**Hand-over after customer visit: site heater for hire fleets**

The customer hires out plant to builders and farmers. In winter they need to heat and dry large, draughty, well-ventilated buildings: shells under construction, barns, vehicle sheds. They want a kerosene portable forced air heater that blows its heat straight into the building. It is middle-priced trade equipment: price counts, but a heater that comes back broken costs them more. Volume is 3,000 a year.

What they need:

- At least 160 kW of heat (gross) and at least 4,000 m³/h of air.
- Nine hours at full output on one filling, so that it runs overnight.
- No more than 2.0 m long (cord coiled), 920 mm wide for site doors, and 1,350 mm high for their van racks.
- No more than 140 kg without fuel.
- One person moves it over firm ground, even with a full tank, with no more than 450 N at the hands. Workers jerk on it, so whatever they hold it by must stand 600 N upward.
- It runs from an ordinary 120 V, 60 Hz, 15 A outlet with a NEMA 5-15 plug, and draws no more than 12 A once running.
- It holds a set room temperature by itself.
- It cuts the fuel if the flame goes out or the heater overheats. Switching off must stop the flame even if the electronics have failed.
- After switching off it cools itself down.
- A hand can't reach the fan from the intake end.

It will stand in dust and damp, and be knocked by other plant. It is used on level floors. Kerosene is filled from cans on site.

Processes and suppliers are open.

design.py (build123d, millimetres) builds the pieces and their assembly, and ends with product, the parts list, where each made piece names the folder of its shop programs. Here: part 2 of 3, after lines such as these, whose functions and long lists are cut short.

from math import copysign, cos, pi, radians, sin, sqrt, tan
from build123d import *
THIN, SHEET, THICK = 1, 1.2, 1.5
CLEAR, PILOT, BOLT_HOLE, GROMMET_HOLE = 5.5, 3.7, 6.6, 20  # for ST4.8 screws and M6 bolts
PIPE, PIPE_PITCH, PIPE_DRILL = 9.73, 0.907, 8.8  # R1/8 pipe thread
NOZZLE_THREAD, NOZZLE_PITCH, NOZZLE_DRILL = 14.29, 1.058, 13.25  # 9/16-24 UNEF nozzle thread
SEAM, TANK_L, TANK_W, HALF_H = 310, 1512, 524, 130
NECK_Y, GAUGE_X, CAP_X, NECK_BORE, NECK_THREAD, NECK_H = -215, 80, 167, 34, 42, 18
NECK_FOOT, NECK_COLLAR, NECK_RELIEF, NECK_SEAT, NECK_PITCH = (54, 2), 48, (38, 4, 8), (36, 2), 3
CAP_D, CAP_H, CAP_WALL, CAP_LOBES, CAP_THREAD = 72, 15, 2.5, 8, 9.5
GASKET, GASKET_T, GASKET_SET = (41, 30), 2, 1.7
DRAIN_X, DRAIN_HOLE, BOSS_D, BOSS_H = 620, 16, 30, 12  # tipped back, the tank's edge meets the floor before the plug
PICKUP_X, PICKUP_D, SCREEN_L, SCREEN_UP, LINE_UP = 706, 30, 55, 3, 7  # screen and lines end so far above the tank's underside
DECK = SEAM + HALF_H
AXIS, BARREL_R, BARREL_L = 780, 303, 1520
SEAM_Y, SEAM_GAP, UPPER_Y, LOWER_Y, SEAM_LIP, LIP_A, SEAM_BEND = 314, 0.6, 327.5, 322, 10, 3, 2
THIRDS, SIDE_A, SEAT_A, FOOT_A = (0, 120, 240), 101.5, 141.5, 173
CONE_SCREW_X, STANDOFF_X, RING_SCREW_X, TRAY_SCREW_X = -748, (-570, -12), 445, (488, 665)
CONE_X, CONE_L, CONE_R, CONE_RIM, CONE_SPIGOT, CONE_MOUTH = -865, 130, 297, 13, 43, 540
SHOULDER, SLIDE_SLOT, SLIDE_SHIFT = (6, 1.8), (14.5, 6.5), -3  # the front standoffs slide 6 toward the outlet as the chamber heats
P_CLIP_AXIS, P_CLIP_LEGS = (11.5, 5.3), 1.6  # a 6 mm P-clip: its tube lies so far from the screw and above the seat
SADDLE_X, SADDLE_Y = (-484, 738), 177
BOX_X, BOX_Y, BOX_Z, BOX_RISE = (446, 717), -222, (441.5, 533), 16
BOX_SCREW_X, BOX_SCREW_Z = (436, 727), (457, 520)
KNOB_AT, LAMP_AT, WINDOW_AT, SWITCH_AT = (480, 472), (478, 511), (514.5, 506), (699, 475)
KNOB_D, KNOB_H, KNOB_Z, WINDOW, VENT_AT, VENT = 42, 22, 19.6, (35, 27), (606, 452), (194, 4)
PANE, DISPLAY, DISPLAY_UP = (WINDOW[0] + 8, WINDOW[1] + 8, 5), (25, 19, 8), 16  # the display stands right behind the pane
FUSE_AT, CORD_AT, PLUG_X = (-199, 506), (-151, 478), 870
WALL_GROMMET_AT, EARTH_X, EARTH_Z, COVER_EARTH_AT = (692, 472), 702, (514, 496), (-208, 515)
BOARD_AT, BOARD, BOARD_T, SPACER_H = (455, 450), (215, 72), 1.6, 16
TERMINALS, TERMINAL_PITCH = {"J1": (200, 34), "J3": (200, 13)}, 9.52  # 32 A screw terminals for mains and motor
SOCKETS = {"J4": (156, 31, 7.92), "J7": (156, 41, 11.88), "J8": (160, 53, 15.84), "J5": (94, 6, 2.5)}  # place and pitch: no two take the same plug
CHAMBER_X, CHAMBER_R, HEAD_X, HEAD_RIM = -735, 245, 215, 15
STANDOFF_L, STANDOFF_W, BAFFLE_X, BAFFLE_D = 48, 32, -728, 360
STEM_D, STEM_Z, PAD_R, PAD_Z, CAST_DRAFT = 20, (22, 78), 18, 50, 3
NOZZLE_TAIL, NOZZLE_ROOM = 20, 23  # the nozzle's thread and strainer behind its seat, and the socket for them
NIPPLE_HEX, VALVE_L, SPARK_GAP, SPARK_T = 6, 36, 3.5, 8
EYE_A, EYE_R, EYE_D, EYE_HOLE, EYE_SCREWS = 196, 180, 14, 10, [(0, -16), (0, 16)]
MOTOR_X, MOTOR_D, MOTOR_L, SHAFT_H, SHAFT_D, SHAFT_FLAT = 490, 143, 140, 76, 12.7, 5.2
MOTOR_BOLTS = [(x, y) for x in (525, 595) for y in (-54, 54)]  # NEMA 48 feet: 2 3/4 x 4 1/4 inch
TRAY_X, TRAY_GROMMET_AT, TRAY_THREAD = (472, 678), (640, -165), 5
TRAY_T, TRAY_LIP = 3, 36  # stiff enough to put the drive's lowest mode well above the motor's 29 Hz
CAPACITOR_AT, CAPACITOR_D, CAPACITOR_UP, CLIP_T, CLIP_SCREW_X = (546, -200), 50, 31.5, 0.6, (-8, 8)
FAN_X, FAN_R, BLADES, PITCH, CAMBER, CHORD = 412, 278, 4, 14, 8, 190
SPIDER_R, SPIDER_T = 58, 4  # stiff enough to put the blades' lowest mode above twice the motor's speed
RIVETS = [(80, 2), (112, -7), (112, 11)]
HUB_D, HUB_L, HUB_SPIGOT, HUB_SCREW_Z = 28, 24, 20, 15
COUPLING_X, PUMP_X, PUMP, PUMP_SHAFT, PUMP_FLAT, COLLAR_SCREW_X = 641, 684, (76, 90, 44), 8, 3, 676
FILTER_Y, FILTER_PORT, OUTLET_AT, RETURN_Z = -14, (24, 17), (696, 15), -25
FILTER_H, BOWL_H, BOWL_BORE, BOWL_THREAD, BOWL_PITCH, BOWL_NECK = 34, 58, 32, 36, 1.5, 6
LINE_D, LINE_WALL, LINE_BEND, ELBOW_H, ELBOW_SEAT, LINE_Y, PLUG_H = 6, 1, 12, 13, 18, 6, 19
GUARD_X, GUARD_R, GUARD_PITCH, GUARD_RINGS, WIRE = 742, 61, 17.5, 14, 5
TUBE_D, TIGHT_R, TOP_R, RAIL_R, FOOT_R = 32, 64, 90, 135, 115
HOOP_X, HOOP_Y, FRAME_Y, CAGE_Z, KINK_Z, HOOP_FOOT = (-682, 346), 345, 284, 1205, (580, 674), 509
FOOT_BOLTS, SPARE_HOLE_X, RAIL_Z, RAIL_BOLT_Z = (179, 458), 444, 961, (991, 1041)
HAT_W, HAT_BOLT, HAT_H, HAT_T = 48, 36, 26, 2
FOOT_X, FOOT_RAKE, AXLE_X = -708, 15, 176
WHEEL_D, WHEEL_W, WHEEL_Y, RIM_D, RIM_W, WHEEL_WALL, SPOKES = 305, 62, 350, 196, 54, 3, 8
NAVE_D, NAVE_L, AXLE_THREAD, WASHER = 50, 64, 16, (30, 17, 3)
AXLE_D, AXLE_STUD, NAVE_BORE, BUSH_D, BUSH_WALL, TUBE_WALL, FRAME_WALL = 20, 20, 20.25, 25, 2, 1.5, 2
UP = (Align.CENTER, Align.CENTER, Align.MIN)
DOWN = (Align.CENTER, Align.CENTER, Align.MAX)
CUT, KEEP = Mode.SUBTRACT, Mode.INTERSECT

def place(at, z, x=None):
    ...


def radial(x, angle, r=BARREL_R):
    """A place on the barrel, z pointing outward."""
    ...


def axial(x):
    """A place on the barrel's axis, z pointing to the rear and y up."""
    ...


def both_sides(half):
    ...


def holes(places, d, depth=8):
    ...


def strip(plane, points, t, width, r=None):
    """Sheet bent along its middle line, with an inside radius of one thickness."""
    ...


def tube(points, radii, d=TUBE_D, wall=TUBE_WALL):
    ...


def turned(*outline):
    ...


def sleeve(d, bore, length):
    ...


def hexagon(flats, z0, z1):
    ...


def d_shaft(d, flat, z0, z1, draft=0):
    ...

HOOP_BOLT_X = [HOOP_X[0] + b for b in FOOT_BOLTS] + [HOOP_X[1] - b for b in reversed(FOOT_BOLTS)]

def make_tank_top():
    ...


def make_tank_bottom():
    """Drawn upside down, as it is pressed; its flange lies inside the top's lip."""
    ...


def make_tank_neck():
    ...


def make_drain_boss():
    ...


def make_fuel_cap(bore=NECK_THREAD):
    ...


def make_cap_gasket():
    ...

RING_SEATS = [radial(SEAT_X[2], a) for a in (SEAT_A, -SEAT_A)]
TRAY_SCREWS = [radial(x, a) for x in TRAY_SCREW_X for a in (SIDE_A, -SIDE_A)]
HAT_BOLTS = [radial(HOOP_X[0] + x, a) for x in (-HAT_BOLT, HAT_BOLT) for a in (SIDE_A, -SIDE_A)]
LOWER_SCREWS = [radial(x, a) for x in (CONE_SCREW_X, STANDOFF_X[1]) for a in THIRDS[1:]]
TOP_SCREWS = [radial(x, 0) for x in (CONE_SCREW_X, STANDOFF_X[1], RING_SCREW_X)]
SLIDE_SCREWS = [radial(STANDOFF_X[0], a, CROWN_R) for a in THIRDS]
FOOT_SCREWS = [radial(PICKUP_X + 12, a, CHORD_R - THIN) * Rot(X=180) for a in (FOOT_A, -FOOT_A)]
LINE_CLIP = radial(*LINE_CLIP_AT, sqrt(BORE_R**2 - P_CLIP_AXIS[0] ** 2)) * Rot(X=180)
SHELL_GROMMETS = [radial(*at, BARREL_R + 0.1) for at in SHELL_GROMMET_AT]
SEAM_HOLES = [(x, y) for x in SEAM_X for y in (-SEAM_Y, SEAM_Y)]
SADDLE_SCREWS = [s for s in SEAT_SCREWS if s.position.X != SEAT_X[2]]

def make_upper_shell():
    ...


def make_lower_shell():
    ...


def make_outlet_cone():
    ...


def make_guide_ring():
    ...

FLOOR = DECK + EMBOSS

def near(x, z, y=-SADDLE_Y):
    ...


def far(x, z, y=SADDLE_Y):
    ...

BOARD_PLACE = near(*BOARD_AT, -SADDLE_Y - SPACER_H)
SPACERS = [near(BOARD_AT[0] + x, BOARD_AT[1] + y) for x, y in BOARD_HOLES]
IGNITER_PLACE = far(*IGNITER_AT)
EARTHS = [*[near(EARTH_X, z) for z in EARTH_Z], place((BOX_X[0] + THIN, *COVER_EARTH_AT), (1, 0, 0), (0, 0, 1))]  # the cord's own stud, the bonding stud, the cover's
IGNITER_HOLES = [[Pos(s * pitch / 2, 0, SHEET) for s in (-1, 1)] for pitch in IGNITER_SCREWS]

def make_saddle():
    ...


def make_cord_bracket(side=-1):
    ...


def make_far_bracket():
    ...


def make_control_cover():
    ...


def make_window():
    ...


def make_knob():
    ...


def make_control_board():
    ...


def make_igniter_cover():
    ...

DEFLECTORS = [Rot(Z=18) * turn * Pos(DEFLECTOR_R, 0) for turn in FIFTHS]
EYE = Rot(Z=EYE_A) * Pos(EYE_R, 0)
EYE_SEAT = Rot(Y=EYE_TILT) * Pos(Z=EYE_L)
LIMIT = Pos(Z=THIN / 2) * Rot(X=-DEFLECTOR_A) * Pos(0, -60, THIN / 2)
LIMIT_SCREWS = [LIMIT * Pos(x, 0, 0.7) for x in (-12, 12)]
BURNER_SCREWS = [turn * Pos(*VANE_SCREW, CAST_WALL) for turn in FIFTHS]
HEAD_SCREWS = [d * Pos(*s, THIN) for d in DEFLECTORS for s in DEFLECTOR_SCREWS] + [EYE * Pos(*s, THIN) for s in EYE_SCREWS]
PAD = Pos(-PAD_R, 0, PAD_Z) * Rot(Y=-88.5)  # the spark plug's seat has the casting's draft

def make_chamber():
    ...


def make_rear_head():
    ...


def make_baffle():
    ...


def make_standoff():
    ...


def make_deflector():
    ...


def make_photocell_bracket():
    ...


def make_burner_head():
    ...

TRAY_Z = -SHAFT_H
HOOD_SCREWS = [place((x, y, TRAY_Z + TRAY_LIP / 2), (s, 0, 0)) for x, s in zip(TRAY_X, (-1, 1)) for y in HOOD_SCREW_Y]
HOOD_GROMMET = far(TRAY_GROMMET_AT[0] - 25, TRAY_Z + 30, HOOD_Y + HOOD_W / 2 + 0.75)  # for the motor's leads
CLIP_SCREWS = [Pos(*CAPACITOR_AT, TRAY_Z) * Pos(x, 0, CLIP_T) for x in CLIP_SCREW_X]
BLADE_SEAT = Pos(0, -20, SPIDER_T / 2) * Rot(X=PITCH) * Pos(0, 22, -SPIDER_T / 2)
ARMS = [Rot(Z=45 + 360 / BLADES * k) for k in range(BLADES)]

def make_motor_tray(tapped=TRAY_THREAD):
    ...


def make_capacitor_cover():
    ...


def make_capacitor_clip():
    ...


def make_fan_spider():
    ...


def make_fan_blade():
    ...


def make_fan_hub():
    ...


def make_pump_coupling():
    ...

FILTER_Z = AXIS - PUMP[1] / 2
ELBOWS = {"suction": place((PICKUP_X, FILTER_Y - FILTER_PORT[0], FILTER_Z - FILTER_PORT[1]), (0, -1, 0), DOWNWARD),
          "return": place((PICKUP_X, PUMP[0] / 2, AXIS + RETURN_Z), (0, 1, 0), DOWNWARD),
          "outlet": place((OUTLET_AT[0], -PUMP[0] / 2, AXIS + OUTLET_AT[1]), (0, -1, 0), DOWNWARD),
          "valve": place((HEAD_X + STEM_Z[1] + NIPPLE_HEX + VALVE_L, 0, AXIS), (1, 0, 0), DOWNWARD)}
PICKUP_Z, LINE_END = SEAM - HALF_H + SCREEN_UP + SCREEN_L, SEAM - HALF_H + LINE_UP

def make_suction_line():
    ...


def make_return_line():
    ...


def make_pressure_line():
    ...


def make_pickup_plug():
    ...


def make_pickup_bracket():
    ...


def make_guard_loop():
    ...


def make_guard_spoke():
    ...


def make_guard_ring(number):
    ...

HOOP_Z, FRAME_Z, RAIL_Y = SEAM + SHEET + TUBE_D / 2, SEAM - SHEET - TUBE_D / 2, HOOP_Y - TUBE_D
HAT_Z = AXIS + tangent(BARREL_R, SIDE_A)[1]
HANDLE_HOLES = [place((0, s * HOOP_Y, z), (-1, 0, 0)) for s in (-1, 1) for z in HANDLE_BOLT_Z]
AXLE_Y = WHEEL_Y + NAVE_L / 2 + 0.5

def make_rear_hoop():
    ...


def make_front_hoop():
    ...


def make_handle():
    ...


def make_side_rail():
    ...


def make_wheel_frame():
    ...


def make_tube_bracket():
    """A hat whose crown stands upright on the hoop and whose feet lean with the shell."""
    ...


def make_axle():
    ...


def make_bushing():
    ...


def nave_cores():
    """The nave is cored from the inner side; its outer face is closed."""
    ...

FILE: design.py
def make_wheel_hub(cored=NAVE_BORE):
    """Its bore is moulded with draft, and then drilled straight."""
    r, w, n, t = RIM_D / 2, RIM_W / 2, NAVE_L / 2, WHEEL_WALL
    with BuildPart() as hub:
        with BuildSketch(Plane.XZ):  # the ridge round the rim keys the tyre
            Polygon((cored / 2 - 0.35 * (cored < NAVE_BORE), 0), (r + 1.5, 0), (r + 1.5, 1.5), (r, 2.5), (r - 0.3, w), (r - t + 0.3, w), (r - t, t / 2),
                    (NAVE_D / 2 + 0.4, t / 2), (NAVE_D / 2, n), (cored / 2, n), align=None)
        revolve(axis=Axis.Z)
        with BuildSketch():
            with PolarLocations((r + NAVE_D / 2) / 2 - t / 2, SPOKES):
                Rectangle(r - NAVE_D / 2, 0.8 * t)
        extrude(amount=w - 2, taper=0.6)
        mirror(about=Plane.XY)
        add(nave_cores(), mode=CUT)
    return hub.part


def tyre_body():
    r, w, rim, lip = WHEEL_D / 2, WHEEL_W / 2, RIM_D / 2 - 2.4, RIM_W / 2 - 0.5  # it is stretched onto the rim
    half = [(rim + 1.5, 1.5), (rim, 2.5), (rim, lip), (rim + 7, lip), (rim + 21, w), (r - 7, w), (r - 2, w - 4), (r, w - 10)]
    with BuildPart() as tyre:
        add(turned(*half, *[(x, -z) for x, z in reversed(half)]))
        for z in (-16.5, -5.5, 5.5, 16.5):
            add(turned((r - 2.5, z - 1), (r + 1, z - 2.4), (r + 1, z + 2.4), (r - 2.5, z + 1)), mode=CUT)
    return tyre.part


def make_tyre():
    with BuildPart() as tyre:
        add(tyre_body())
        with Locations((0, 0, -WHEEL_W / 2)):  # cored from the inner side
            with PolarLocations((WHEEL_D + RIM_D) / 4, 24):
                Cone(12, 10, WHEEL_W - 15, align=UP, mode=CUT)
    return tyre.part


# ---------------------------------------------------------------- bought parts
def make_screw(d, length, head, high, point=0.1):
    with BuildPart() as screw:
        add(turned((0, -length), (d * (0.5 - point / 2), -length), (d / 2, point * d - length), (d / 2, 0), (head / 2, 0), (head / 2, high / 2), (0.32 * head, high), (0, high)))
        with Locations((0, 0, high)):
            for turn in (0, 90):
                Box(0.5 * head, 0.2 * d, high, rotation=(0, 0, turn), mode=CUT)
    return screw.part


def make_shoulder_screw():
    d, high = SHOULDER
    with BuildPart() as screw:
        with Locations((0, 0, high)):
            add(make_screw(4.8, 8 + high, 12, 4, 0.2))
        Cylinder(d / 2, high, align=UP)
    return screw.part


def make_weld_stud():
    return turned((0, 0), (2.75, 0), (2.75, 1), (1.8, 1), (1.8, 2), (2, 2), (2, 11.6), (1.6, 12), (0, 12))


def make_cap_screw():  # the frame bolts' heads have a hexagon socket
    with BuildPart() as screw:
        add(turned((0, -80), (3, -80), (3, 0), (5, 0), (5, 5.4), (4.5, 6), (0, 6)))
        add(hexagon(5, 2.7, 6), mode=CUT)
    return screw.part


def make_nut(d, flats, high, collar, flange=0):
    with BuildPart() as nut:
        add(hexagon(flats, 0, high))
        Cylinder(flange / 2 or 0.47 * flats, collar, align=UP)
        holes([(0, 0)], d, 4 * high)
    return nut.part


def make_hex_bolt(d, length, flats, high, flange=0):
    with BuildPart() as bolt:
        add(hexagon(flats, 0, high))
        Cylinder(d / 2, length, align=DOWN)
        if flange:
            Cylinder(flange / 2, 2, align=UP)
    return bolt.part


def make_cap_nut():
    with BuildPart() as nut:
        add(hexagon(24, 0, 12.8))
        Cylinder(11.4, 20.6, align=UP)
        with Locations((0, 0, 20.6)):
            Sphere(11.4)
        Cylinder(AXLE_THREAD / 2, 19.2, align=UP, mode=CUT)
    return nut.part


def make_set_screw():
    with BuildPart() as screw:
        add(turned((0, -8), (2.4, -8), (3, -7.4), (3, 0), (0, 0)))
        add(hexagon(3, -3, 0), mode=CUT)
    return screw.part


def make_rivet():
    grip = SPIDER_T + SHEET
    return turned((0, 2.4), (2, 1.8), (3.5, 0), (2, 0), (2, -grip), (3.5, -grip), (2, -grip - 1.8), (0, -grip - 2.4))


def make_clip_nut():
    edge, z = LOWER_Y - SEAM_Y + 0.8, -SEAM_GAP - THIN
    with BuildPart() as clip:
        add(strip(Plane.YZ, [(-5.5, 0), (edge, 0), (edge, z), (-5.5, z)], SEAM_GAP, 12, 0.3))
        holes([(0, 0)], CLEAR, 1)
        holes([(0, 0, z)], PILOT, 1)
    return clip.part


def make_grommet(panel=THICK):
    return turned((7.5, 2), (12.5, 2), (12.5, 0), (10, 0), (10, -panel), (11.5, -panel), (11.5, -panel - 1), (9.5, -panel - 3), (7.5, -panel - 3))


def make_line_clip():
    y, z = P_CLIP_AXIS
    with BuildPart() as clip:
        with BuildSketch(Plane.YZ):
            with Locations((-y, z)):
                Circle(z)
                Circle(LINE_D / 2, mode=CUT)
        extrude(amount=7.2, both=True)
        with Locations((0, (6 - y) / 2)):
            Box(12, y + 6, P_CLIP_LEGS, align=UP)
        holes([(0, 0)], 5.3)
    return clip.part


def make_spacer():
    top = SPACER_H + BOARD_T
    return turned((0, -5), (1.2, -5), (2.4, -SHEET), (1.9, -SHEET), (1.9, 0), (3.5, 0), (3.5, SPACER_H), (1.9, SPACER_H), (1.9, top), (2.4, top), (1.2, top + 4), (0, top + 4))


def make_gauge():
    return turned((0, 4), (22, 4), (23, 3), (23, -10), (21, -10), (21, 0), (8, 0), (8, -8), (2, -8), (2, -150), (13, -150), (13, -180), (2, -180), (2, -240), (0, -240))


def make_strainer():
    with BuildPart() as strainer:
        add(turned((15, 2), (17.8, 2), (17.8, 0), (16.5, 0), (14, -60), (0, -60), (0, -59), (13, -59)))
        holes([Rot(Z=a) * near(0, -30, 0) for a in (0, 90)], 14, 40)  # meshed windows
    return strainer.part


def make_pickup_filter():
    bore = LINE_D / 2 - 0.1
    with BuildPart() as screen:
        add(turned((bore, 0), (8, 0), (8, -SCREEN_L), (0, -SCREEN_L), (0, 1 - SCREEN_L), (6.5, 1 - SCREEN_L), (6.5, -12), (bore, -12)))
        holes([near(0, z - SCREEN_L, 0) for z in (6, 19, 32)], 8, 20)  # meshed windows
    return screen.part


def make_elbow():
    with BuildPart() as elbow:
        Box(14, 14, ELBOW_H + 7, align=UP)
        Cylinder(PIPE / 2, 8, align=DOWN)
        with Locations(place((0, 0, ELBOW_H), (1, 0, 0))):
            Cylinder(5, ELBOW_SEAT, align=UP)
            add(hexagon(12, ELBOW_SEAT - 4, ELBOW_SEAT + 10))
            add(turned((0, -2.2), (2.2, -2.2), (2.2, ELBOW_SEAT), (LINE_D / 2, ELBOW_SEAT), (LINE_D / 2, 30), (0, 30)), mode=CUT)
        holes([(0, 0)], 4.2, 2 * ELBOW_H)
    return elbow.part


def make_nipple():
    with BuildPart() as nipple:
        add(hexagon(14, 0, NIPPLE_HEX))
        add(turned((0, -8), (PIPE / 2, -8), (PIPE / 2, NIPPLE_HEX + 8), (0, NIPPLE_HEX + 8)))
        holes([(0, 0)], 5, 40)
    return nipple.part


def make_nozzle():
    with BuildPart() as nozzle:
        add(hexagon(15.9, 0, 10))
        add(turned((0, -NOZZLE_TAIL), (6, -NOZZLE_TAIL), (6, -8), (NOZZLE_THREAD / 2, -8), (NOZZLE_THREAD / 2, 14), (4, 17), (0, 17)))
        add(turned((0, -NOZZLE_TAIL), (4, -NOZZLE_TAIL), (4, 12), (1, 15), (1, 17), (0, 17)), mode=CUT)
    return nozzle.part


def make_valve():
    with BuildPart() as valve:
        Box(22, 22, VALVE_L, align=UP)
        with Locations(place((0, 11, VALVE_L / 2), (0, 1, 0))):
            add(turned((0, 0), (9, 0), (9, 4), (16, 4), (16, 40), (0, 40)))
            add(hexagon(12, 40, 45))
        with Locations((-5, 40, VALVE_L), (5, 40, VALVE_L)):
            Box(0.8, 6.3, 14)
        holes([(0, 0, 0), (0, 0, VALVE_L)], PIPE, 20)
        holes([(0, 0)], 4, 3 * VALVE_L)
    return valve.part


def make_spark_plug():
    with BuildPart() as plug:
        with Locations((-3, 0)):
            Box(44, 22, SPARK_T, align=UP)
        for s in (-1, 1):
            add(tube([(-24, 6 * s, 4.5), (-34, 6 * s, 4.5), (-47, s * (SPARK_GAP / 2 + 0.9), -4.5)], 3, 2, 0))
            with Locations(place((19, 6 * s, 4.5), (1, 0, 0))):
                Cylinder(2.5, 14, align=UP)
        holes([(0, 0)], 4.5, 30)
    return plug.part


def make_photocell():
    r = EYE_D / 2
    return turned((0, -18), (r - 1, -18), (r + 0.6, -THIN - 1), (r + 0.6, -THIN), (r, -THIN), (r, 0), (9.5, 0), (9.5, 8), (0, 8))


def make_limit():
    with BuildPart() as limit:
        with BuildSketch():
            SlotOverall(32, 8)
        extrude(amount=0.7)
        add(turned((0, 0), (8.5, 0), (8.5, 2), (7.5, 2), (7.5, 11), (0, 11)))
        with Locations((0, -6, 11), (0, 6, 11)):
            Box(6.3, 0.8, 9, align=UP)
        holes([(-12, 0), (12, 0)], 3.4)
    return limit.part


def make_igniter():
    with BuildPart() as igniter:
        Box(76, 44, 42, align=DOWN)
        fillet(igniter.edges().filter_by(Axis.Z), 4)
        holes(IGNITER_HOLES[1], PILOT, 32)
    return igniter.part


COLLAR_SCREWS = [Rot(Z=a) * place((0, 24, COLLAR_SCREW_X - MOTOR_X), (0, 1, 0)) for a in (-60, 0, 60)]  # all within reach from above


def make_motor():
    r, end = MOTOR_D / 2, PUMP_X - MOTOR_X
    with BuildPart() as motor:
        add(turned((0, -10), (28, -10), (28, 0), (r - 8, 0), (r, 8), (r, MOTOR_L - 8), (r - 8, MOTOR_L), (28, MOTOR_L), (28, MOTOR_L + 10), (23, MOTOR_L + 10),
                   (23, end), (16, end), (16, MOTOR_L + 10), (0, MOTOR_L + 10)))
        with Locations((0, 1.25 - SHAFT_H, MOTOR_L / 2)):
            Box(146, 2.5, MOTOR_L + 20)
        with Locations((0, -SHAFT_H / 2 - 8, -8.5), (0, -SHAFT_H / 2 - 8, MOTOR_L + 8.5)):
            Box(70, SHAFT_H - 16, 3)
        holes([(0, 0)], SHAFT_D + 0.1, 2 * end)
        holes([far(y, x - MOTOR_X, -SHAFT_H) for x, y in MOTOR_BOLTS], 8.7)
        holes(COLLAR_SCREWS, 6, 20)
    return motor.part


def make_motor_shaft():
    with BuildPart() as shaft:
        add(d_shaft(SHAFT_D - 0.02, SHAFT_FLAT, FAN_X - MOTOR_X - 2, COUPLING_X - MOTOR_X + 11))
        with Locations((0, 0, -40)):
            Cylinder(SHAFT_D / 2 - 0.01, MOTOR_L + 50, align=UP)
    return shaft.part


PUMP_PORTS = [place((FILTER_Y, -PUMP[1] / 2, PICKUP_X - PUMP_X), (0, -1, 0)), place((PUMP[0] / 2, RETURN_Z, PICKUP_X - PUMP_X), (1, 0, 0)),
              place((-PUMP[0] / 2, OUTLET_AT[1], OUTLET_AT[0] - PUMP_X), (-1, 0, 0))]


def make_pump():
    with BuildPart() as pump:
        Box(*PUMP, align=UP)
        fillet(pump.edges().filter_by(Axis.Z), 6)
        Cylinder(15.95, 16, align=DOWN)
        with Locations((0, 0, 17)):
            Box(50, 62, 18, mode=CUT)  # gears and regulator
        holes(PUMP_PORTS, PIPE, 20)
        holes(PUMP_PORTS, 5, 34)
        holes([(0, 0, -10)], PUMP_SHAFT + 0.1, 28)
    return pump.part

def make_pump_shaft():
    with BuildPart() as shaft:
        add(d_shaft(PUMP_SHAFT, PUMP_FLAT, COUPLING_X - PUMP_X + 14, 0))
        with Locations((0, 0, -16)):
            Cylinder(PUMP_SHAFT / 2, 19.9, align=UP)
    return shaft.part


FILTER_INLET = place((0, -FILTER_PORT[0], -FILTER_PORT[1]), (0, -1, 0))


def make_bowl_filter():
    """The filter's head, which stays on the pump with its line."""
    with BuildPart() as head:
        add(turned((0, 8), (PIPE / 2, 8), (PIPE / 2, 0), (9, 0), (9, -6), (21, -6), (21, -FILTER_H), (0, -FILTER_H)))
        with Locations(FILTER_INLET):
            Box(18, 18, 12, align=DOWN)
        with Locations((0, 0, -FILTER_H)):
            Cylinder(BOWL_THREAD / 2, BOWL_NECK + 1, align=UP, mode=CUT)
        Hole(2.5)
        holes([FILTER_INLET], PIPE, 20)
        holes([FILTER_INLET], 4.5, 2 * FILTER_PORT[0])
    return head.part


def make_filter_bowl():  # it unscrews downward with its gasket, element and magnet inside
    r, bore = BOWL_THREAD / 2, BOWL_BORE / 2
    return turned((0, -BOWL_H), (r, -BOWL_H), (r + 1, 0), (r, 0), (r, BOWL_NECK), (bore, BOWL_NECK), (bore, 3 - BOWL_H), (0, 3 - BOWL_H))


def make_capacitor():
    with BuildPart() as capacitor:
        Cylinder(CAPACITOR_D / 2, 92)
        with Locations((-8, 0, 46), (8, 0, 46)):
            Box(0.8, 6.3, 9, align=UP)
    return capacitor.part


def make_potentiometer():
    with BuildPart() as body:
        Box(9.5, 10.6, 10, align=UP)
        Cylinder(3.5, 15, align=UP)
        holes([(0, 0, 14)], 6.1, 12)
    return body.part


def make_potentiometer_shaft():
    with BuildPart() as shaft:
        add(d_shaft(6, 1.5, 18, 25))
        add(turned((0, 8.1), (3, 8.1), (3, 18), (0, 18)))
    return shaft.part


def make_lamp():
    return turned((0, 0), (2.9, 0), (2.9, 23), (2.5, 23), (2.5, 28), (1.2, 29.6), (0, 30))


def make_display():
    with BuildPart() as display:
        with GridLocations(0, 15.24, 1, 2):
            Box(23, 2.5, DISPLAY_UP, align=UP)
        with Locations((0, 0, DISPLAY_UP)):
            Box(*DISPLAY, align=UP)
    return display.part


def make_switch():
    with BuildPart() as switch:
        Box(15, 21, 2, align=UP)
        Box(12.7, 18.9, 12.5, align=DOWN)
        with BuildSketch(Plane.YZ):
            Polygon(*both_sides([(9.4, -THIN), (10.1, -2.9), (9.4, -8)]), align=None)
        extrude(amount=3, both=True)
        Box(11.3, 16.9, 9, mode=CUT)
        with Locations((0, 0, -12.5), (0, 7, -12.5)):
            Box(4.8, 0.8, 7.5, align=DOWN)
        holes([place((0, 0, 1), (1, 0, 0))], 1.3, 12.2)
    return switch.part


def make_rocker():
    with BuildPart() as rocker:
        with BuildSketch(Plane.YZ):
            Polygon((0, 1.3), (7.8, 2.7), (8, -2), (-8, -2), (-7.8, 2.7), align=None)
        extrude(amount=5.5, both=True)
        Cylinder(0.6, 12, rotation=(0, 90, 0))
    return rocker.part


def make_fuse_holder():
    with BuildPart() as holder:
        add(turned((0, 5), (5.5, 5), (5.5, 2), (7.5, 2), (7.5, 0), (6.25, 0), (6.25, -THIN), (6.8, -THIN), (5.5, -8), (5.5, -34), (0, -34)))
        with Locations((0, 10.85), (0, -10.85)):
            Box(20, 10, 12, align=DOWN, mode=CUT)
        with Locations((0, -3, -34), (0, 3, -34)):
            Box(4.8, 0.8, 7, align=DOWN)
        with Locations((0, 0, 5)):
            Box(1.2, 9, 2.4, mode=CUT)
    return holder.part


def make_cord_bushing():
    with BuildPart() as bushing:
        add(turned((4.6, 8), (9.4, 8), (9.4, 0), (7.85, 0), (7.85, -THICK), (8.45, -THICK), (7, -12), (4.6, -12)))
        with Locations((0, 12.05), (0, -12.05)):
            Box(20, 10, 12, align=DOWN, mode=CUT)
    return bushing.part


def make_cord():
    with BuildPart() as cord:
        for z, size in ((0, (26, 27, 8)), (-24, (26, 27, 8)), (-44, (13, 13, 5))):
            with BuildSketch(Plane.XY.offset(z)):
                RectangleRounded(*size)
        loft(ruled=True)
        Cylinder(4.6, PLUG_X - SADDLE_X[1] + 22, align=DOWN)
        with Locations((-6.35, 5.2), (6.35, 5.2)):
            Box(1.5, 6.35, 17.5, align=UP)
        with Locations((0, -6.7)):
            Cylinder(2.4, 20.6, align=UP)
    return cord.part


def make_ring_terminal():
    with BuildPart() as terminal:
        Cylinder(4.25, 0.8, align=UP)
        with Locations((6, 0)):
            Box(7, 3.4, 0.8, align=UP)
        with Locations(place((7.8, 0, 2.45), (1, 0, 0))):
            Cylinder(2.45, 10.5, align=UP)
        holes([(0, 0)], 4.3)
    return terminal.part


if __name__ == "__main__":
    BARREL, HEAD, FAN, FLIP = Pos(Z=AXIS), axial(HEAD_X), axial(FAN_X), Rot(X=180)
    SIDES = (near, far)
    NECK_TOP = DECK + NECK_H
    TRAY = Pos(Z=AXIS + TRAY_Z)
    KNOB = near(*KNOB_AT, -SADDLE_Y - SPACER_H)
    WHEELS = [near(AXLE_X, WHEEL_D / 2, -WHEEL_Y), far(AXLE_X, WHEEL_D / 2, WHEEL_Y)]
    VALVE = HEAD * Pos(Z=STEM_Z[1] + NIPPLE_HEX)
    FUSE = place((BOX_X[1], *FUSE_AT), (1, 0, 0), (0, 1, 0))
    CAPACITOR = TRAY * place((*CAPACITOR_AT, CAPACITOR_UP), (1, 0, 0), (0, 1, 0))
    FILTER = Pos(PICKUP_X, FILTER_Y, FILTER_Z)
    BOWL = FILTER * Pos(Z=-FILTER_H)
    DRAIN = Pos(DRAIN_X, 0, SEAM - HALF_H) * FLIP
    BOSS_FACE = DRAIN * Pos(Z=BOSS_H)
    LUGS = [stud * Pos(Z=1.5) * Rot(Z=180) for stud in EARTHS]  # all inside the control box
    SCREWS = {  # ST4.8 screws, by what they hold; the teeth under their heads lock them and bite through the paint
        "saddle": [BARREL * s for s in SADDLE_SCREWS],
        "ring": [BARREL * s * Pos(Z=SHEET) for s in RING_SEATS],
        "chamber": [BARREL * s for s in LOWER_SCREWS[2:]],
        "cone": [BARREL * s for s in LOWER_SCREWS[:2]],
        "top": [BARREL * s for s in TOP_SCREWS] + [Pos(*s, AXIS + SEAM_GAP / 2 + THIN) for s in SEAM_HOLES],
        "hood": [BARREL * s for s in HOOD_SCREWS],
        "pickup": [BARREL * s for s in FOOT_SCREWS],
        "head": [HEAD * s for s in HEAD_SCREWS],
        "burner": [HEAD * s for s in BURNER_SCREWS],
        "line": [BARREL * LINE_CLIP * Pos(Z=P_CLIP_LEGS)],
        "igniter": [IGNITER_PLACE * s for s in IGNITER_HOLES[0]],
        "box": [near(x, z, -SADDLE_Y - THIN) for x in BOX_SCREW_X for z in BOX_SCREW_Z]}
    TAPPED_SCREWS = {"tray": [BARREL * s for s in TRAY_SCREWS], "clip": [BARREL * s for s in CLIP_SCREWS]}  # M5, in the tray's tapped holes
    HOOP_TOP, HOOP_OUT = HOOP_Z + TUBE_D / 2, HOOP_Y + TUBE_D / 2
    LONG_BOLTS = {  # through two tubes: the head's place, and the grip
        "frame": [(Pos(x, y, HOOP_TOP), 2 * (TUBE_D + SHEET)) for x in HOOP_BOLT_X[:3] for y in (-FRAME_Y, FRAME_Y)],
        "rail": [(side(x, z, s * HOOP_OUT), 2 * TUBE_D) for side, s in zip(SIDES, (-1, 1)) for x in HOOP_X for z in RAIL_BOLT_Z],
        "handle": [(Pos(X=HOOP_X[0] - 1.5 * TUBE_D) * at, 2 * TUBE_D) for at in HANDLE_HOLES]}
    SHORT_BOLTS = {
        "flange": [(Pos(HOOP_BOLT_X[3], y, HOOP_TOP), TUBE_D + 2 * SHEET) for y in (-FRAME_Y, FRAME_Y)],
        # the front pair holds the tube brackets; the rear pair only fills the same holes of its hoop
        **{key: [(side(x, HAT_Z, s * HOOP_OUT), TUBE_D + t) for side, s in zip(SIDES, (-1, 1))] for key, x, t in zip(("hat", "spare"), HOOP_X, (HAT_T, 0))}}
    HEX_BOLTS = {
        "bracket": [(BARREL * at * Pos(Z=HAT_T), HAT_T + THIN + 0.05) for at in HAT_BOLTS],
        "motor": [(TRAY * Pos(*at, -TRAY_T) * FLIP, TRAY_T + 2.5) for at in MOTOR_BOLTS]}
    FLANGE_NUTS = {"flange": SHORT_BOLTS["flange"], "motor": HEX_BOLTS["motor"],  # over the wide holes
                   "bracket": HEX_BOLTS["bracket"], "hat": SHORT_BOLTS["hat"]}  # all steel, where the shell is too hot for a nylon insert
    LOCK_NUTS = {key: bolts for key, bolts in (LONG_BOLTS | SHORT_BOLTS | HEX_BOLTS).items() if key not in FLANGE_NUTS}
    flat = lambda groups: [item for group in groups.values() for item in group]
    GROMMETS = [BARREL * g for g in SHELL_GROMMETS] + [near(*WALL_GROMMET_AT, -SADDLE_Y - 0.15), BARREL * HOOD_GROMMET, TRAY * Pos(TRAY_GROMMET_AT)]
    TO_SPARK, TO_DRIVE, TO_BURNER, TO_BOX, TO_HOOD, TO_TRAY = GROMMETS

    screw, small_screw, lock_nut = make_screw(4.8, 9.5, 10, 4, 0.2), make_screw(2.9, 6.5, 5.5, 2.4, 0.8), make_nut(6, 10, 5.2, 7)
    long_bolt, short_bolt, hex_bolt = make_cap_screw(), make_screw(6, 45, 12, 4.6), make_hex_bolt(6, 16, 10, 4)
    neck, standoff, deflector, blade, rivet = make_tank_neck(), make_standoff(), make_deflector(), make_fan_blade(), make_rivet()
    loop, spoke, rail, hat, clip_nut = make_guard_loop(), make_guard_spoke(), make_side_rail(), make_tube_bracket(), make_clip_nut()
    hub, tyre, bushing, cap_nut = make_wheel_hub(), make_tyre(), make_bushing(), make_cap_nut()
    elbow, grommet, spacer, set_screw, tray_screw = make_elbow(), make_grommet(), make_spacer(), make_set_screw(), make_screw(TRAY_THREAD, 10, 10, 4)
    RINGS = axial(GUARD_X - WIRE + 0.04)

    assembly = Compound(children=[
        Pos(Z=SEAM) * make_tank_top(),  # Tank top-1
        Pos(Z=SEAM) * FLIP * make_tank_bottom(),  # Tank bottom-1
        *[Pos(x, NECK_Y, DECK) * neck for x in (GAUGE_X, CAP_X)],  # Tank neck
        DRAIN * make_drain_boss(),  # Drain boss-1
        BOSS_FACE * sleeve(18, 12.7, 1.5),  # Drain seal-1
        BOSS_FACE * Pos(Z=1.5) * make_hex_bolt(12, 14, 19, 9, 26),  # Drain bolt-1
        Pos(GAUGE_X, NECK_Y, NECK_TOP) * make_gauge(),  # Fuel gauge-1
        Pos(CAP_X, NECK_Y, NECK_TOP - NECK_SEAT[1]) * make_strainer(),  # Strainer-1
        Pos(CAP_X, NECK_Y, NECK_TOP + GASKET_SET - GASKET_T) * make_cap_gasket(),  # Cap gasket-1
        Pos(CAP_X, NECK_Y, NECK_TOP + GASKET_SET + CAP_WALL - CAP_H) * make_fuel_cap(),  # Fuel cap-1
        make_saddle(),  # Saddle-1
        make_cord_bracket(),  # Cord bracket-1
        make_far_bracket(),  # Far bracket-1
        BARREL * make_lower_shell(),  # Lower shell-1
        BARREL * make_upper_shell(),  # Upper shell-1
        *[Pos(x, y, AXIS) * Rot(Z=180 * (y < 0)) * clip_nut for x, y in SEAM_HOLES],  # Clip nut
        axial(CONE_X) * make_outlet_cone(),  # Outlet cone-1
        BARREL * make_guide_ring(),  # Guide ring-1
        axial(CHAMBER_X) * make_chamber(),  # Chamber-1
        HEAD * make_rear_head(),  # Rear head-1
        axial(BAFFLE_X) * make_baffle(),  # Baffle-1
        *[BARREL * radial(x, a, 0) * standoff for x in STANDOFF_X for a in THIRDS],  # Standoff
        *[HEAD * at * deflector for at in DEFLECTORS],  # Deflector
        HEAD * DEFLECTORS[2] * LIMIT * make_limit(),  # Limit switch-1
        *[HEAD * DEFLECTORS[2] * at * small_screw for at in LIMIT_SCREWS],  # Limit screw
        HEAD * EYE * make_photocell_bracket(),
        HEAD * EYE * EYE_SEAT * make_photocell(),
        HEAD * make_burner_head(),  # Burner head-1
        HEAD * Pos(Z=STEM_Z[0]) * FLIP * make_nozzle(),  # Nozzle-1
        HEAD * Pos(Z=STEM_Z[1]) * make_nipple(),  # Nipple-1
        VALVE * make_valve(),  # Solenoid valve-1
        HEAD * PAD * make_spark_plug(),  # Spark plug-1
        HEAD * PAD * Pos(Z=SPARK_T) * sleeve(9, 4.3, 0.8),  # Fibre washer-1
        HEAD * PAD * Pos(Z=SPARK_T + 0.8) * sleeve(7.6, 4.1, 0.9),  # Spring washer-1
        HEAD * PAD * Pos(Z=SPARK_T + 1.7) * make_screw(4, 16, 8, 3.1),  # Plug screw-1
        BARREL * make_motor_tray(),  # Motor tray-1
        axial(MOTOR_X) * make_motor(),  # Motor-1
        axial(MOTOR_X) * make_motor_shaft(),  # Motor shaft-1
        FAN * make_fan_hub(),  # Fan hub-1
        FAN * make_fan_spider(),  # Fan spider-1
        *[FAN * arm * BLADE_SEAT * blade for arm in ARMS],  # Fan blade
        *[FAN * arm * BLADE_SEAT * Pos(*at, SPIDER_T) * rivet for arm in ARMS for at in RIVETS],  # Rivet
        FAN * place((0, SHAFT_FLAT + 8, HUB_SCREW_Z), (0, 1, 0)) * set_screw,  # Set screw-1
        *[axial(MOTOR_X) * at * Pos(Z=-0.05) * set_screw for at in COLLAR_SCREWS],  # Set screw
        axial(COUPLING_X) * make_pump_coupling(),  # Pump coupling-1
        axial(PUMP_X) * make_pump(),  # Gear pump-1
        axial(PUMP_X) * make_pump_shaft(),  # Pump shaft-1
        FILTER * make_bowl_filter(),  # Bowl filter-1
        BOWL * make_filter_bowl(),  # Filter bowl-1
        *[at * elbow for at in ELBOWS.values()],  # Elbow
        make_suction_line(),  # Suction line-1
        make_return_line(),  # Return line-1
        make_pressure_line(),  # Pressure line-1
        BARREL * LINE_CLIP * make_line_clip(),  # Line clip-1
        Pos(PICKUP_X, 0, FLOOR) * make_pickup_plug(),  # Pickup plug-1
        Pos(PICKUP_X, -LINE_Y, PICKUP_Z) * make_pickup_filter(),  # Pickup filter-1
        BARREL * make_pickup_bracket(),  # Pickup bracket-1
        TRAY * Pos(CAPACITOR_AT) * make_capacitor_clip(),  # Capacitor clip-1
        CAPACITOR * make_capacitor(),  # Capacitor-1

        BARREL * make_capacitor_cover(),  # Capacitor cover-1
        *[BARREL * radial(GUARD_X, a, 0) * loop for a in THIRDS],  # Guard loop
        *[BARREL * radial(GUARD_X, a + 60, 0) * spoke for a in THIRDS],  # Guard spoke
        RINGS * make_guard_ring(1),  # Guard ring 1-1
        RINGS * make_guard_ring(2),  # Guard ring 2-1
        RINGS * make_guard_ring(3),  # Guard ring 3-1
        RINGS * make_guard_ring(4),  # Guard ring 4-1
        RINGS * make_guard_ring(5),  # Guard ring 5-1
        RINGS * make_guard_ring(6),  # Guard ring 6-1
        RINGS * make_guard_ring(7),  # Guard ring 7-1
        RINGS * make_guard_ring(8),  # Guard ring 8-1
        RINGS * make_guard_ring(9),  # Guard ring 9-1
        RINGS * make_guard_ring(10),  # Guard ring 10-1
        RINGS * make_guard_ring(11),  # Guard ring 11-1
        RINGS * make_guard_ring(12),  # Guard ring 12-1
        RINGS * make_guard_ring(13),  # Guard ring 13-1
        RINGS * make_guard_ring(14),  # Guard ring 14-1
        make_control_cover(),  # Control cover-1
        near(*WINDOW_AT, BOX_Y + THIN + THICK) * make_window(),  # Window-1
        BOARD_PLACE * make_control_board(),  # Control board-1
        *[at * spacer for at in SPACERS],  # Board spacer
        KNOB * Pos(Z=BOARD_T) * make_potentiometer(),  # Potentiometer-1
        KNOB * Pos(Z=BOARD_T) * make_potentiometer_shaft(),  # Potentiometer shaft-1
        KNOB * Pos(Z=KNOB_Z) * make_knob(),  # Knob-1
        near(*LAMP_AT, -SADDLE_Y - SPACER_H - BOARD_T) * make_lamp(),  # Lamp-1
        near(*WINDOW_AT, -SADDLE_Y - SPACER_H - BOARD_T) * make_display(),  # Display-1
        near(*SWITCH_AT, BOX_Y) * make_switch(),  # Switch-1
        near(*SWITCH_AT, BOX_Y - 1) * Rot(X=10) * make_rocker(),  # Switch rocker-1
        FUSE * make_fuse_holder(),  # Fuse holder-1
        place((SADDLE_X[1], *CORD_AT), (1, 0, 0), (0, 1, 0)) * make_cord_bushing(),  # Cord bushing-1
        place((PLUG_X, *CORD_AT), (1, 0, 0), (0, 1, 0)) * make_cord(),  # Power cord-1
        *[at * make_weld_stud() for at in EARTHS],  # Earth stud
        *[at * Pos(Z=-0.5) * sleeve(8, 4.3, 0.5) for at in LUGS],  # Earth washer
        *[at * make_ring_terminal() for at in LUGS],  # Earth terminal
        *[at * Pos(Z=0.8) * make_nut(4, 7, 3.2, 5) for at in LUGS],  # Earth nut
        IGNITER_PLACE * make_igniter_cover(),  # Igniter cover-1
        IGNITER_PLACE * make_igniter(),  # Igniter-1
        *[IGNITER_PLACE * at * make_screw(4.8, 13, 9.1, 4, 0.8) for at in IGNITER_HOLES[1]],  # Igniter screw
        *[at * grommet for at in GROMMETS[:-1]],  # Grommet
        TO_TRAY * make_grommet(TRAY_T),  # Tray grommet-1
        Pos(X=HOOP_X[0]) * make_front_hoop(),  # Front hoop-1
        Pos(X=HOOP_X[1]) * Rot(Z=180) * make_rear_hoop(),  # Rear hoop-1
        *[Pos(Y=y) * rail for y in (-RAIL_Y, RAIL_Y)],  # Side rail
        Pos(X=HOOP_X[0] - TUBE_D) * make_handle(),  # Handle-1
        *[Pos(HOOP_X[0], 0, AXIS) * Rot(Z=a) * hat for a in (0, 180)],  # Tube bracket
        make_wheel_frame(),  # Wheel frame-1
        near(AXLE_X, WHEEL_D / 2, 0) * make_axle(),  # Axle-1
        *[at * Pos(Z=FRAME_Y + FRAME_WALL + 0.25 - WHEEL_Y) * bushing for at in WHEELS],  # Bushing
        *[at * hub for at in WHEELS],  # Wheel hub
        *[at * tyre for at in WHEELS],  # Tyre
        *[at * Pos(Z=AXLE_Y - WHEEL_Y) * sleeve(*WASHER) for at in WHEELS],  # Wheel washer
        *[at * Pos(Z=AXLE_Y - WHEEL_Y + WASHER[2]) * cap_nut for at in WHEELS],  # Cap nut
        *[at * screw for at in flat(SCREWS)],  # Screw
        *[at * tray_screw for at in flat(TAPPED_SCREWS)],  # Tray screw
        *[BARREL * at * make_shoulder_screw() for at in SLIDE_SCREWS],  # Shoulder screw
        *[at * long_bolt for at, _ in flat(LONG_BOLTS)],  # Long bolt
        *[at * short_bolt for at, _ in flat(SHORT_BOLTS)],  # Short bolt
        *[at * hex_bolt for at, _ in flat(HEX_BOLTS)],  # Hex bolt
        *[at * FLIP * Pos(Z=grip) * make_nut(6, 10, 6, 1.1, 14.2) for at, grip in flat(FLANGE_NUTS)],  # Flange nut
        *[at * FLIP * Pos(Z=grip) * lock_nut for at, grip in flat(LOCK_NUTS)],  # Lock nut
    ])

    def copies(name, count, first=1):
        return [f"{name}-{first + k}" for k in range(count)]

    def numbered(name, groups):
        names = iter(copies(name, len(flat(groups))))
        return {key: [next(names) for _ in group] for key, group in groups.items()}

    def way(at):
        return [round(v, 4) for v in Plane(at).z_dir]

    def put(what, toward=(0, 0, 1), travel=100):
        return {"put": what if isinstance(what, list) else [what], "from": toward, "travel": travel}

    def moved(what, *path):
        return {"put": [what], "path": path}

    def fitted(names, places, travel=20):
        """Steps that bring each copy in along its own axis."""
        ways = [way(at) for at in places]
        return [put([n for n, w in zip(names, ways) if w == v], v, travel) for k, v in enumerate(ways) if v not in ways[:k]]

    def screwed(key):
        return fitted((numbered("Screw", SCREWS) | numbered("Tray screw", TAPPED_SCREWS))[key], (SCREWS | TAPPED_SCREWS)[key])

    def bolted(key, bolt=(), nut=()):
        """Bolts, then their nuts; bolt and nut are further moves of the way out, with y outward."""
        name, groups, length = next(kind for kind in (("Long bolt", LONG_BOLTS, 80), ("Short bolt", SHORT_BOLTS, 45), ("Hex bolt", HEX_BOLTS, 16)) if key in kind[1])
        off = min(grip for _, grip in groups[key]) - length - 0.5
        kinds = ((numbered(name, groups), length + 2, bolt), (numbered("Flange nut", FLANGE_NUTS) | numbered("Lock nut", LOCK_NUTS), off, nut))
        return [moved(copy, [v * travel for v in way(at)], *[(x, copysign(y, at.position.Y), z) for x, y, z in on])
                for names, travel, on in kinds for copy, (at, _) in zip(names[key], groups[key])]

    def earthed(k):
        return [put(f"Earth {part}-{k + 1}", way(LUGS[k]), 20) for part in ("washer", "terminal", "nut")]

    def group(name, first, *steps):
        return {"group": name, "steps": [{"put": first.split(", ")}, *steps]}

    def made(name, material, finish, **more):
        return {name: {"folder": name.lower().replace(" ", "_"), "material": material, "finish": finish, **more}}

    def bought(name, what, material, finish, grams, **more):
        return {name: {"bought": what, "material": material, "finish": finish, "grams": grams, **more}}

    def thread(male, d, pitch, z0, z1, at=Pos()):
        return {"male": male, "d": d, "pitch": pitch, "from": list((at * Pos(Z=z0)).position), "to": list((at * Pos(Z=z1)).position)}

    def wire(colour, *points, d=2):
        """A lead laid straight from point to point, with its corners rounded."""
        p, stations = [v.position if isinstance(v, Location) else Vector(v) for v in points], []
        for a, b in zip(p, p[1:]):
            along, r = (b - a).normalized(), min(4 * d, (b - a).length / 2.5)
            stations += [["frame", list(v), list(along)] for v in (a + along * r * (a is not p[0]), b - along * r * (b is not p[-1]))]
        return {"d": d, "finish": colour + " plastic", "through": stations}

    def through(grommet, lane, reach=12):
        """Way points through a grommet, from its outer side; each wire keeps its own lane: ten round the edge, and two for the earths in the middle."""
        return [grommet * (Rot(Z=36 * lane) * Pos(4.5, 0) if lane < 10 else Pos(2.4 * (lane - 10.5), 0)) * Pos(Z=z) for z in (reach, -reach)]

    def lug(k):
        return [LUGS[k] * Pos(x, 0, z) for x, z in ((18, 2.45), (24, 3), (26, 12))]

    def motor_lead(k):
        return [*through(TO_HOOD, 2 * k)[::-1], (MOTOR_X + 110 + 5 * k, -68, AXIS - 22)]

    def socket(name, pin):
        """Way points from a terminal or socket to the rear end of the board."""
        if name in TERMINALS:
            x, y = TERMINALS[name]
            return [BOARD_PLACE * Pos(at, y + TERMINAL_PITCH * pin, 8) for at in (x + 2, BOARD[0] + 4)]
        x, y, pitch = SOCKETS[name]
        x += pitch * pin
        return [BOARD_PLACE * Pos(*at) for at in ((x, y, 12 if pitch > 3 else 8.5), (x, y + 3 * pin, 24), (BOARD[0] + 4, y + 3 * pin, 24))]

    def harness(name, pin, lane):
        return socket(name, pin) + through(TO_BOX, lane) + [(WALL_GROMMET_AT[0] - 30, -130 + 3 * lane, WALL_GROMMET_AT[1] - 4)]

    DC01, S235, S355, INOX, ZINCED = "steel DC01", "mild steel S235", "structural steel S355", "stainless steel 304", "galvanised steel DX51D"
    DARK, ZINC, BLACK = "dark grey paint", "zinc steel", "black plastic"
    STOVE, SILVER = "light grey stove paint", "silver stove paint"  # silicone resin, good for 600 C: the shells pass 200 C toward the outlet
    MOTOR = "fan motor 120 V 60 Hz 550 W 1725 rpm, NEMA 48 cradle, pump collar, with thermal protector"  # it turns clockwise, seen from the fan's end
    PUMP_NAME, POT, SWITCH = "gear fuel pump 7.6 bar 60 L/h with regulator", "PCB potentiometer 9 mm, 10k linear, D shaft 15", "rocker switch 21 x 15, 1-pole, 10 A"
    X, Y, Z, BACK_X, BACK_Y, BACK_Z = (1, 0, 0), (0, 1, 0), (0, 0, 1), (-1, 0, 0), (0, -1, 0), (0, 0, -1)
    GUARD_WIRES, RING_NAMES = copies("Guard loop", 3) + copies("Guard spoke", 3), [f"Guard ring {k + 1}-1" for k in range(GUARD_RINGS)]
    CORD_END = (SADDLE_X[1] - 22, *CORD_AT)
    FUSE_LEADS = [[FUSE * Pos(x, y, z) for x, z in ((0, -40), (0, -62), (-13, -62), (-13, back))] for y, back in ((3, -14), (-3, -27))]  # looped, so that the cover opens with them on
    LIMIT_TABS = [[HEAD * DEFLECTORS[2] * LIMIT * Pos(0, y, z) for z in (19, 34)] for y in (-6, 6)]
    VALVE_TABS = [[VALVE * Pos(x, 40, VALVE_L + z) for z in (6, 20)] for x in (-5, 5)]
    ROTOR = ["Motor shaft-1", "Pump shaft-1", "Pump coupling-1", "Fan hub-1", "Fan spider-1", "Set screw-1", *copies("Fan blade", BLADES), *copies("Rivet", 12)]

    product = {
        "name": "Kerosene forced-air heater, 650,000 BTU/h",
        "yearly": 3000,
        "pieces": {
            **made("Tank top", DC01, DARK), **made("Tank bottom", DC01, DARK), **made("Saddle", DC01, DARK),
            **made("Tank neck", S235, DARK, threads=[thread(True, NECK_THREAD, NECK_PITCH, NECK_RELIEF[2], NECK_H)]),
            **made("Drain boss", S235, DARK), **made("Cap gasket", "rubber NBR", "black rubber"),
            **made("Fuel cap", "PA6", BLACK, threads=[thread(False, NECK_THREAD, NECK_PITCH, 0, CAP_THREAD)]),
            **made("Cord bracket", DC01, DARK), **made("Far bracket", DC01, DARK), **made("Igniter cover", DC01, DARK), **made("Control cover", DC01, DARK),
            **made("Lower shell", DC01, STOVE, inside=SILVER), **made("Upper shell", DC01, STOVE, inside=SILVER), **made("Guide ring", ZINCED, ZINC),
            **made("Outlet cone", "stainless steel 430", "stainless steel"),
            **made("Chamber", INOX, "stainless steel"), **made("Rear head", INOX, "stainless steel"), **made("Baffle", INOX, "stainless steel"), **made("Standoff", INOX, "stainless steel"),
            **made("Deflector", ZINCED, ZINC), **made("Photocell bracket", ZINCED, ZINC), **made("Burner head", "aluminium A380", "aluminium"),
            **made("Motor tray", ZINCED, ZINC), **made("Capacitor cover", ZINCED, ZINC), **made("Pickup bracket", ZINCED, ZINC),
            **made("Capacitor clip", "stainless spring steel 301", "stainless steel", flexible=True),
            **made("Fan hub", S235, ZINC), **made("Fan spider", S235, ZINC), **made("Fan blade", "aluminium 5052-H32", "aluminium"),
            **made("Pump coupling", "acetal (POM)", "white plastic"), **made("Pickup plug", "rubber NBR", "black rubber"),
            **made("Suction line", S235, ZINC), **made("Return line", S235, ZINC), **made("Pressure line", S235, ZINC),
            **made("Guard loop", S235, DARK), **made("Guard spoke", S235, DARK), **{k: v for ring in RING_NAMES for k, v in made(ring[:-2], S235, DARK).items()},
            **made("Window", "PC", "clear"), **made("Knob", "ABS V0", BLACK), **made("Control board", "FR4", "green plastic"),
            **made("Front hoop", S355, DARK), **made("Rear hoop", S355, DARK), **made("Side rail", S235, DARK), **made("Handle", S235, DARK),
            **made("Wheel frame", S355, DARK), **made("Tube bracket", DC01, "dark grey stove paint"), **made("Axle", "steel C45", ZINC), **made("Bushing", S235, ZINC),
            **made("Wheel hub", "PP", "grey plastic"), **made("Tyre", "rubber NR", "black rubber"),
            **{name: {"bought": size, "finish": ZINC} for name, size in {
                "Igniter screw": "TAPPING 4.8x13", "Limit screw": "TAPPING 2.9x6.5", "Long bolt": "ISO4762 M6x80", "Short bolt": "ISO7045 M6x45", "Hex bolt": "ISO4017 M6x16",
                "Cap nut": "DIN1587 M16", "Wheel washer": "ISO7089 M16",  # the nut locks the washer on the axle's shoulder, so the wheel can't undo it
                "Set screw": "ISO4026 M6x8",  # with a locking patch on the thread
                "Lock nut": "ISO7040 M6", "Rivet": "RIVET 4x5.2", "Plug screw": "ISO7045 M4x16", "Earth nut": "ISO10511 M4"}.items()},
            **bought("Screw", "tapping screw ST4.8 x 9.5, serrated flange head, blunt point", "steel", ZINC, 2.8, threads=[thread(True, 4.8, -1.6, 0, -9.5)]),
            **bought("Tray screw", "machine screw M5 x 10, serrated flange head, steel 8.8", "steel", ZINC, 3, threads=[thread(True, TRAY_THREAD, 0.8, 0, -10)]),
            **bought("Shoulder screw", "tapping screw ST4.8 x 8 with a shoulder 6 x 1.8, flange head, blunt point", "steel", ZINC, 3.4, threads=[thread(True, 4.8, -1.6, 0, -8)]),
            **bought("Flange nut", "toothed flange nut M6, 10 across flats, flange 14.2", "steel", ZINC, 3.8, threads=[thread(False, 6, 1, 0, 6)]),
            **bought("Spring washer", "spring lock washer M4, DIN 127 B, 4.1 x 7.6 x 0.9", "zinc steel", ZINC, 0.2),
            **bought("Line clip", "rubber-lined pipe clip for 6 mm tube, one screw", "zinc steel", ZINC, 5),
            **bought("Drain bolt", "flanged drain plug M12 x 14, 19 across flats", "steel", ZINC, 35, threads=[thread(True, 12, 1.75, 0, -14)]),
            **bought("Drain seal", "bonded seal M12, 12.7 x 18 x 1.5, nitrile", "zinc steel", ZINC, 1),
            **bought("Fuel gauge", "float fuel gauge M42 x 3, 240 long, with seal", "acetal", "white plastic", 45, threads=[thread(False, NECK_THREAD, NECK_PITCH, 0, -10)]),
            **bought("Strainer", "filler strainer 33 x 60, nylon mesh", "pa6", "white plastic", 6),
            **bought("Pickup filter", "fuel pickup screen 16 x 55 for 6 mm tube", "pa6", "white plastic", 5),
            **bought("Clip nut", "U clip nut for ST4.8, 1 mm sheet", "spring steel", "blackened steel", 1.5, flexible=True),
            **bought("Grommet", "rubber grommet for a 20 mm hole, 20 x 15, 1.5 mm panel", "rubber", "black rubber", 2, flexible=True),
            **bought("Tray grommet", "rubber grommet for a 20 mm hole, 20 x 15, 3 mm panel", "rubber", "black rubber", 2.3, flexible=True),
            **bought("Board spacer", "snap-in board support, 16 high, for 4 mm holes", "pa66", "white plastic", 0.7),
            **bought("Elbow", "compression elbow R1/8 for 6 mm tube, with nut and olive", "brass", "brass", 35, threads=[thread(True, PIPE, PIPE_PITCH, 0, -8)]),
            **bought("Nipple", "hexagon nipple R1/8", "brass", "brass", 14, threads=[thread(True, PIPE, PIPE_PITCH, 0, -8), thread(True, PIPE, PIPE_PITCH, NIPPLE_HEX, NIPPLE_HEX + 8)]),
            **bought("Nozzle", "oil burner nozzle 4.5 gal/h, 80 degrees, 9/16-24 UNEF, with strainer", "brass", "brass", 25, threads=[thread(True, NOZZLE_THREAD, NOZZLE_PITCH, 0, -8)]),
            **bought("Solenoid valve", "oil solenoid valve 2/2, closed at rest, Rp1/8, 120 V 8 W, 20 bar", "brass", "brass", 260,
                     threads=[thread(False, PIPE, PIPE_PITCH, 0, 10), thread(False, PIPE, PIPE_PITCH, VALVE_L, VALVE_L - 10)]),
            **bought("Spark plug", "twin ignition electrode, gap 3.5", "alumina ceramic", "white ceramic", 35),
            **bought("Fibre washer", "fibre washer 4.3 x 9 x 0.8", "fibre", "#8a3b2a plastic", 0.1),
            **bought("Photocell", "silicon phototransistor flame sensor, 570 nm peak, in a 14 mm rubber holder", "silicone", "black rubber", 7),
            **bought("Limit switch", "high-limit thermostat with fixed flange, cuts out at 71 C, 250 V 10 A", "phenolic", BLACK, 6),
            **bought("Igniter", "ignition transformer 120 V 30 W, 2 x 7 kV, potted", "pbt", BLACK, 300),
            **bought("Motor", MOTOR, "steel", "black paint", 12200, threads=[thread(False, 6, 1, -1, -8, at) for at in COLLAR_SCREWS]),
            **bought("Motor shaft", MOTOR, "steel", "steel", 240),
            **bought("Gear pump", PUMP_NAME, "cast iron", "cast iron", 1100, threads=[thread(False, PIPE, PIPE_PITCH, 0, -10, at) for at in PUMP_PORTS]),
            **bought("Pump shaft", PUMP_NAME, "steel", "steel", 15),
            **bought("Bowl filter", "fuel bowl filter head R1/8, for a bowl M36 x 1.5", "aluminium", "aluminium", 85, threads=[
                thread(True, PIPE, PIPE_PITCH, 0, 8), thread(False, PIPE, PIPE_PITCH, 0, -10, FILTER_INLET), thread(False, BOWL_THREAD, BOWL_PITCH, -FILTER_H, BOWL_NECK + 1 - FILTER_H)]),
            **bought("Filter bowl", "spin-on fuel filter bowl M36 x 1.5 with pleated element, magnet and nitrile gasket", "aluminium", "aluminium", 55,
                     threads=[thread(True, BOWL_THREAD, BOWL_PITCH, 0, BOWL_NECK)]),
            **bought("Capacitor", "motor run capacitor 50 uF 450 V, 50 x 92, tags", "pp", "white plastic", 210),
            **bought("Potentiometer", POT, "zinc steel", ZINC, 3.4), **bought("Potentiometer shaft", POT, "aluminium", "aluminium", 1.1),
            **bought("Lamp", "LED 5 mm green on a 22 mm spacer", "epoxy", "green plastic", 1),
            **bought("Display", "two-digit LED display DA56-11, 14.2 mm, on 16 mm raised socket strips", "epoxy", BLACK, 7),
            **bought("Switch", SWITCH, "pa66", BLACK, 3), **bought("Switch rocker", SWITCH, "pa66", "red plastic", 1),
            **bought("Fuse holder", "snap-in panel fuse holder with fuse 20 A 250 V", "phenolic", BLACK, 12),
            **bought("Cord bushing", "snap-in cord grip for SJT 14/3 cord, 1.5 mm panel", "pa6", BLACK, 3),

            **bought("Power cord", "NEMA mains plug 5-15P on a short cord SJT 14/3, 15 A", "pvc", BLACK, 50),

            **bought("Earth stud", "weld stud M4 x 12, ISO 13918 PT, steel 4.8, copper plated", S235, "copper plated steel", 1, threads=[thread(True, 4, 0.7, 2, 12)]),
            **bought("Earth washer", "serrated lock washer M4, DIN 6798 A", "spring steel", ZINC, 0.15),
            **bought("Earth terminal", "earth ring lug for an M4 stud and 14 AWG wire", "copper, tinned", "tin", 0.8)},
